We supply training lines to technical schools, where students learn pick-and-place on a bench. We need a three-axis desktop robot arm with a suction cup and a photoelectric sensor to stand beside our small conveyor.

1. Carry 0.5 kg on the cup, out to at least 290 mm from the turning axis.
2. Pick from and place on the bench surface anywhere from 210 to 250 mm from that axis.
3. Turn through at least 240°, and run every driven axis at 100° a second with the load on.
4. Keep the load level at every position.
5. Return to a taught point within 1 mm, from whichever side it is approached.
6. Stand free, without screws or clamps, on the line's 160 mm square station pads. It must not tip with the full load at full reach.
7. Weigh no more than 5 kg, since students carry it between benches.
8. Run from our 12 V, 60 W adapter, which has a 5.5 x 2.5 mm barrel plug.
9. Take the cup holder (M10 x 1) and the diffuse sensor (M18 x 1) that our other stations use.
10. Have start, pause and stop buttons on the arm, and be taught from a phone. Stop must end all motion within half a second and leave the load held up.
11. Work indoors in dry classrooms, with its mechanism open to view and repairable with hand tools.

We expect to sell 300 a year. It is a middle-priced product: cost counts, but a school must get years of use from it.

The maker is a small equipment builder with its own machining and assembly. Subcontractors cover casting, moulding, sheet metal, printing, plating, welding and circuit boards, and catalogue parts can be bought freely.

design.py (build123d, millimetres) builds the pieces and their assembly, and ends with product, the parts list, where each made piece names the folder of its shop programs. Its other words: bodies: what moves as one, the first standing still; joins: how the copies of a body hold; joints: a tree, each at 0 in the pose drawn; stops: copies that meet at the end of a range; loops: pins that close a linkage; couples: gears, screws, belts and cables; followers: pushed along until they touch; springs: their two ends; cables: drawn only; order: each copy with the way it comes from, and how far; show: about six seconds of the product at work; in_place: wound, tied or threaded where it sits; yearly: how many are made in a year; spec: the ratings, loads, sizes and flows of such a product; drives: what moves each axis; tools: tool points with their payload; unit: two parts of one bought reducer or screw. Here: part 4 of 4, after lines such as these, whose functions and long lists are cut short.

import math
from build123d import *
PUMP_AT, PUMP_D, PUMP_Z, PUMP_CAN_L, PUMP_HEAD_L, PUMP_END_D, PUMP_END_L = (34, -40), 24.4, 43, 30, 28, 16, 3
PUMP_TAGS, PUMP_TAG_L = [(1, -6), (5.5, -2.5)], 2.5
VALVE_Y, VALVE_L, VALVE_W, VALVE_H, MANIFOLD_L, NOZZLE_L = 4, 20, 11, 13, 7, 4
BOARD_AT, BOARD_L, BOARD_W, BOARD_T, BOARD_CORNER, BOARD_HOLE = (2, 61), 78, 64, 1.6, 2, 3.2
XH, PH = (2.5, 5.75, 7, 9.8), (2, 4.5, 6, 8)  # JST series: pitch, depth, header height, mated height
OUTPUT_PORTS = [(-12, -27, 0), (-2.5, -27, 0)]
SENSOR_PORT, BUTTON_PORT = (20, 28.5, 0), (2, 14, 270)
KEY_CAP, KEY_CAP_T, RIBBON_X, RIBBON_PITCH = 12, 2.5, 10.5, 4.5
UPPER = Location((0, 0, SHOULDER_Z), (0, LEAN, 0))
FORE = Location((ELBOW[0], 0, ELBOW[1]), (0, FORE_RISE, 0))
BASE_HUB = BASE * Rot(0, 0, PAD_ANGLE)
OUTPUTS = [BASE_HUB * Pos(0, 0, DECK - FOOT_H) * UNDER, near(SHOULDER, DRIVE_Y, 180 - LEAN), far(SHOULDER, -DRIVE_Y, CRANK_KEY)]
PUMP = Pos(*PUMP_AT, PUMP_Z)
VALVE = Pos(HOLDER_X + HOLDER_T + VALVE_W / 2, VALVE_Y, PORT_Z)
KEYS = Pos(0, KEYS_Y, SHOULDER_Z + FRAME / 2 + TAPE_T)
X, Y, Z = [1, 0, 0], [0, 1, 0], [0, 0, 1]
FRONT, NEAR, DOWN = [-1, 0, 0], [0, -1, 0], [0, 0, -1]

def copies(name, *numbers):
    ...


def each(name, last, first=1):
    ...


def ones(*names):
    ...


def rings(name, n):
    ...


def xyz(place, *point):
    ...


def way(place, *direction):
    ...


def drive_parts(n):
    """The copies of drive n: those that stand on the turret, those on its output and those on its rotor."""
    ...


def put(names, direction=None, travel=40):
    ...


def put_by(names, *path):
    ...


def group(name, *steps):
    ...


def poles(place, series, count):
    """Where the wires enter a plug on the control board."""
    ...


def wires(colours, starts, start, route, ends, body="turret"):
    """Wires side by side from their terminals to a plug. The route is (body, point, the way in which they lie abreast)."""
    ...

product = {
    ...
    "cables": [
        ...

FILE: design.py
        *wires(("red", "black"), [xyz(PUMP, *at, -PUMP_END_L - PUMP_TAG_L) for at in PUMP_TAGS], DOWN,
               [("turret", (49, -43, 26), Y), ("turret", (76, -32, 21), Y), ("turret", (94, -18, 25), Y), ("turret", (88, -10, 34), Y)], poles(OUTPUT_PORTS[0], XH, 2)),
        *wires(("red", "black"), [xyz(VALVE, 0, y, -VALVE_H / 2) for y in (-8, -5.5)], DOWN,
               [("turret", (60, -3, 45), Y), ("turret", (63, -2, 28), Y), ("turret", (76, -1, 21), Y), ("turret", (86, -0.5, 29), Y)], poles(OUTPUT_PORTS[1], XH, 2)),
        *wires(("blue", "green", "yellow", "orange", "red", "brown"), [xyz(KEYS, RIBBON_X, (k - 2.5) * RIBBON_PITCH, BOARD_T) for k in range(6)], (1, 0, 1),
               [("turret", (30, -69, 139), Y), ("turret", (55, -62, 110), (0, 1, -1)), ("turret", (88, -44, 86), DOWN), ("turret", (96, -14, 76), DOWN), ("turret", (86, 2, 75), DOWN)],
               poles(BUTTON_PORT, PH, 6)),
    ],
    "order": [
        put("Base plate-1"), put("Bearing seat-1", Z),
        group("turret bearing", put("Turret spigot-1"), put([*rings("Turret bearing", 1), "Turret bearing balls-1"], Z)),
        put("@turret bearing", Z), put("Wave spring-1", Z),
        group("cap", put("Bearing cap-1"), put("Base stop pin-1", Z)), put("@cap", Z), put(each("Ring screw", 3), Z),
        put([*each("Thrust washer", 2), "Thrust cage-1"], Z),
        put(ones("Base switch case", "Base switch lever", "Base switch terminals"), Z), put(each("Base switch screw", 2), Z),
        group("floor", put("Turret floor-1"), put(each("Floor dowel", 6), Z),
              group("block", put("Anchor block-1"), put(each("Anchor dowel", 2), NEAR)), put("@block", Z), put(each("Block screw", 2), DOWN),
              group("striker", put("Striker screw-1"), put("Striker nut-1", Z)), put("@striker", DOWN),
              group("base drive", put(sum(drive_parts(1), [])), put("Base hub-1", DOWN), put("Base set screw-1", way(BASE_HUB, 1, 0, 0)), put("Base set screw-2", way(BASE_HUB, 0, 1, 0))),
              put("@base drive", Z, 100)),
        put("@floor", Z, 60), put(each("Spigot screw", 4), DOWN),
        put("Torque arm-1", DOWN), put(each("Base hub screw", 4), DOWN), put(each("Torque arm screw", 2), DOWN),
        put(each("Rubber foot", 4), DOWN), put(each("Foot screw", 4), DOWN),
        group("switch upright", put("Anchor plate-1"), put("Crank stop pin-1", Y),
              *[put([f"Arm switch {part}-{n}" for part in ("case", "lever", "terminals")], side) for n, side in ((1, NEAR), (2, Y))],
              put(each("Arm switch screw", 2), Y), put(each("Arm switch nut", 2), NEAR)),
        put_by("@switch upright", (0, -4, 0), (40, 0, 0)), put(each("Anchor screw", 2), NEAR),

        group("levelling",
              put("Rocker-1"), put(rings("Rocker bearing", 1), NEAR), put("Rod pin-2", Y), put("Rod pin-3", NEAR), put("Circlip-4", NEAR), put("Circlip-5", Y),
              group("wrist rod", put("Wrist rod-1"), put(rings("Pivot bearing", 3), NEAR), put(rings("Pivot bearing", 4), NEAR)),
              put("@wrist rod", NEAR), put("Circlip-10", NEAR),
              group("level rod", put("Arm rod-1"), put(rings("Pivot bearing", 1), Y), put(rings("Pivot bearing", 2), Y)), put("@level rod", Y), put("Circlip-9", Y),
              group("anchor", put("Anchor plate-2"), put("Rod pin-1", Y), put("Circlip-3", NEAR)), put("@anchor", NEAR), put("Circlip-8", Y),
              group("bracket", put("Wrist bracket-1"), put(rings("Pivot bearing", 5), NEAR), put(rings("Pivot bearing", 6), Y)), put("@bracket", DOWN, 60),
              put("Ear pin-1", NEAR), put("E-clip-1", Z), put("Pivot bush-3", Y)),
        group("forearm",
              put("Forearm-1"), put(ones("Elbow sleeve", "Tail dowel", "Pivot bush"), NEAR),
              group("tail", put("Tail lever-1"), put("Drive pin-2", Y), put("Circlip-2", NEAR)), put_by("@tail", (0, 17, 0), (60, 0, 0)), put(each("Tail screw", 2), NEAR),
              put("@levelling", DOWN, 120), put("Elbow bush-1", Y), put("Wrist pin-1", NEAR), put("Pivot bush-2", Y), put("Circlip-13", NEAR), put("Circlip-14", Y),
              put(each("Fore post", 2), DOWN), put(copies("Post screw", 3, 4), NEAR), put("Post screw-5", Y)),
        group("arm",
              put("Upper arm-1"), put(rings("Shoulder bearing", 1), NEAR), put(rings("Elbow bearing", 2), Y),
              put("@forearm", FRONT, 120), put("Elbow pin-1", Y, 50), put("Circlip-12", Y), put(rings("Elbow bearing", 1), NEAR), put("Circlip-11", NEAR),
              put_by("Arm hub-1", (0, -8.2, 0), (-50, 0, 0)), put(each("Hub screw", 4), Y),
              group("crank", put("Crank-1"), put("Drive pin-1", Y), put("Circlip-1", NEAR)), put_by("@crank", (0, 4, 0), (-80, 0, 0)),
              group("drive rod", put("Drive rod-1"), put(rings("Drive rod bearing", 1), Y), put(rings("Drive rod bearing", 2), Y)),
              put_by("@drive rod", (0, 5.5, 0), way(UPPER, 0, 0, 170)), put_by("Circlip-6", (0, 3, 0), (-70, 0, 0)), put_by("Circlip-7", (0, 3, 0), (40, 0, 0)),
              put(each("Upper post", 2), FRONT), put(each("Post screw", 2), NEAR), put(each("Cable clip", 3), Y), put(each("Clip screw", 3), Y),
              group("far cheek", put("Cheek-2"), put(sum(drive_parts(2), []), Y), put(each("Reducer screw", 4), NEAR)),
              put("@far cheek", Y, 60), put("Set screw-1", way(OUTPUTS[1], 1, 0, 0))),
        put("@arm", Z, 120), put(copies("Cheek screw", 3, 4), Z, 20), put(copies("Anchor dowel", 3, 4), Y), put(copies("Anchor screw", 3, 4), Y),
        group("near cheek", put("Cheek-1"), put(sum(drive_parts(3), []), NEAR), put(each("Reducer screw", 8, 5), Y)),
        put("@near cheek", NEAR, 60), put(each("Cheek screw", 2), Z, 20), put("Set screw-2", way(OUTPUTS[2], 1, 0, 0)),

        group("carrier", put("Board carrier-1"), put(ones("Pump motor", "Pump end cap", "Pump head"), FRONT), {"put": each("Pump tie", 2), "in_place": "tied"},
              put("Vent valve-1", X), {"put": ["Valve tie-1"], "in_place": "tied"}, put("Check valve-1", X)),
        put("@carrier", X, 60), put(each("Carrier washer", 2), X), put(each("Carrier screw", 2), X),
        group("controller", put("Control board-1"),
              put([*each("Driver socket", 6), *each("Motor header", 3), *each("Output header", 2), *each("Switch header", 3), *ones("Sensor header", "Ribbon header", "Power jack")], X),
              *[put([f"Stepper driver{part}-{n}" for part in ("", " pins", " chip")], X) for n in (1, 2, 3)]),
        put("@controller", X), put(each("Board screw", 4), X),
        group("buttons", put("Button board-1"), *[put([f"{kind} button {part}-{n}" for part in ("body", "legs", "stem")], Z) for kind, n in (("Tall", 1), ("Tall", 2), ("Low", 1))],
              put("Button cap-1", Z), put("Foam tape-1", DOWN)),
        put("@buttons", Z),
        group("tool", put("Tool plate-1"), put(ones("Cup holder guide", "Cup holder stem", "Cup holder spring"), DOWN), put("Cup holder nut-1", Z), put("Suction cup-1", DOWN),
              group("sensor", put(ones("Sensor barrel", "Sensor lens", "Sensor cap")), put("Sensor nut-1", DOWN, 50)), put("@sensor", Z), put("Sensor nut-2", DOWN)),
        put("@tool", FRONT), put("Tool screw-1", Z, 50),
        put("Upper cover-1", way(UPPER, 1, 0, 0)), put("Fore cover-1", way(FORE, 0, 0, 1)), put("Elbow cap-1", NEAR), put("Elbow cap-2", Y),
        put([*each("Motor plug", 3), *each("Output plug", 2), *each("Switch plug", 3), *ones("Sensor plug", "Ribbon plug")], X),
        put("Power plug-1", NEAR), put("Ferrite bead-1", Z),
    ],
    "show": [
        {"move": {"base": -20, "shoulder": -50, "forearm": -42}, "seconds": 1},
        {"move": {"shoulder": -58, "forearm": -50, "cup stroke": 6}, "seconds": 0.5},
        {"move": {"shoulder": -15, "forearm": 5, "cup stroke": 0}, "seconds": 1},
        {"move": {"base": -130}, "seconds": 1.4},
        {"move": {"shoulder": -58, "forearm": -50, "cup stroke": 6}, "seconds": 1},
        {"move": {"base": 0, "shoulder": 0, "forearm": 0, "cup stroke": 0}, "seconds": 1.7},
    ],
    "spec": {"grams": 4500, "volts": 12, "watts": 60},
}
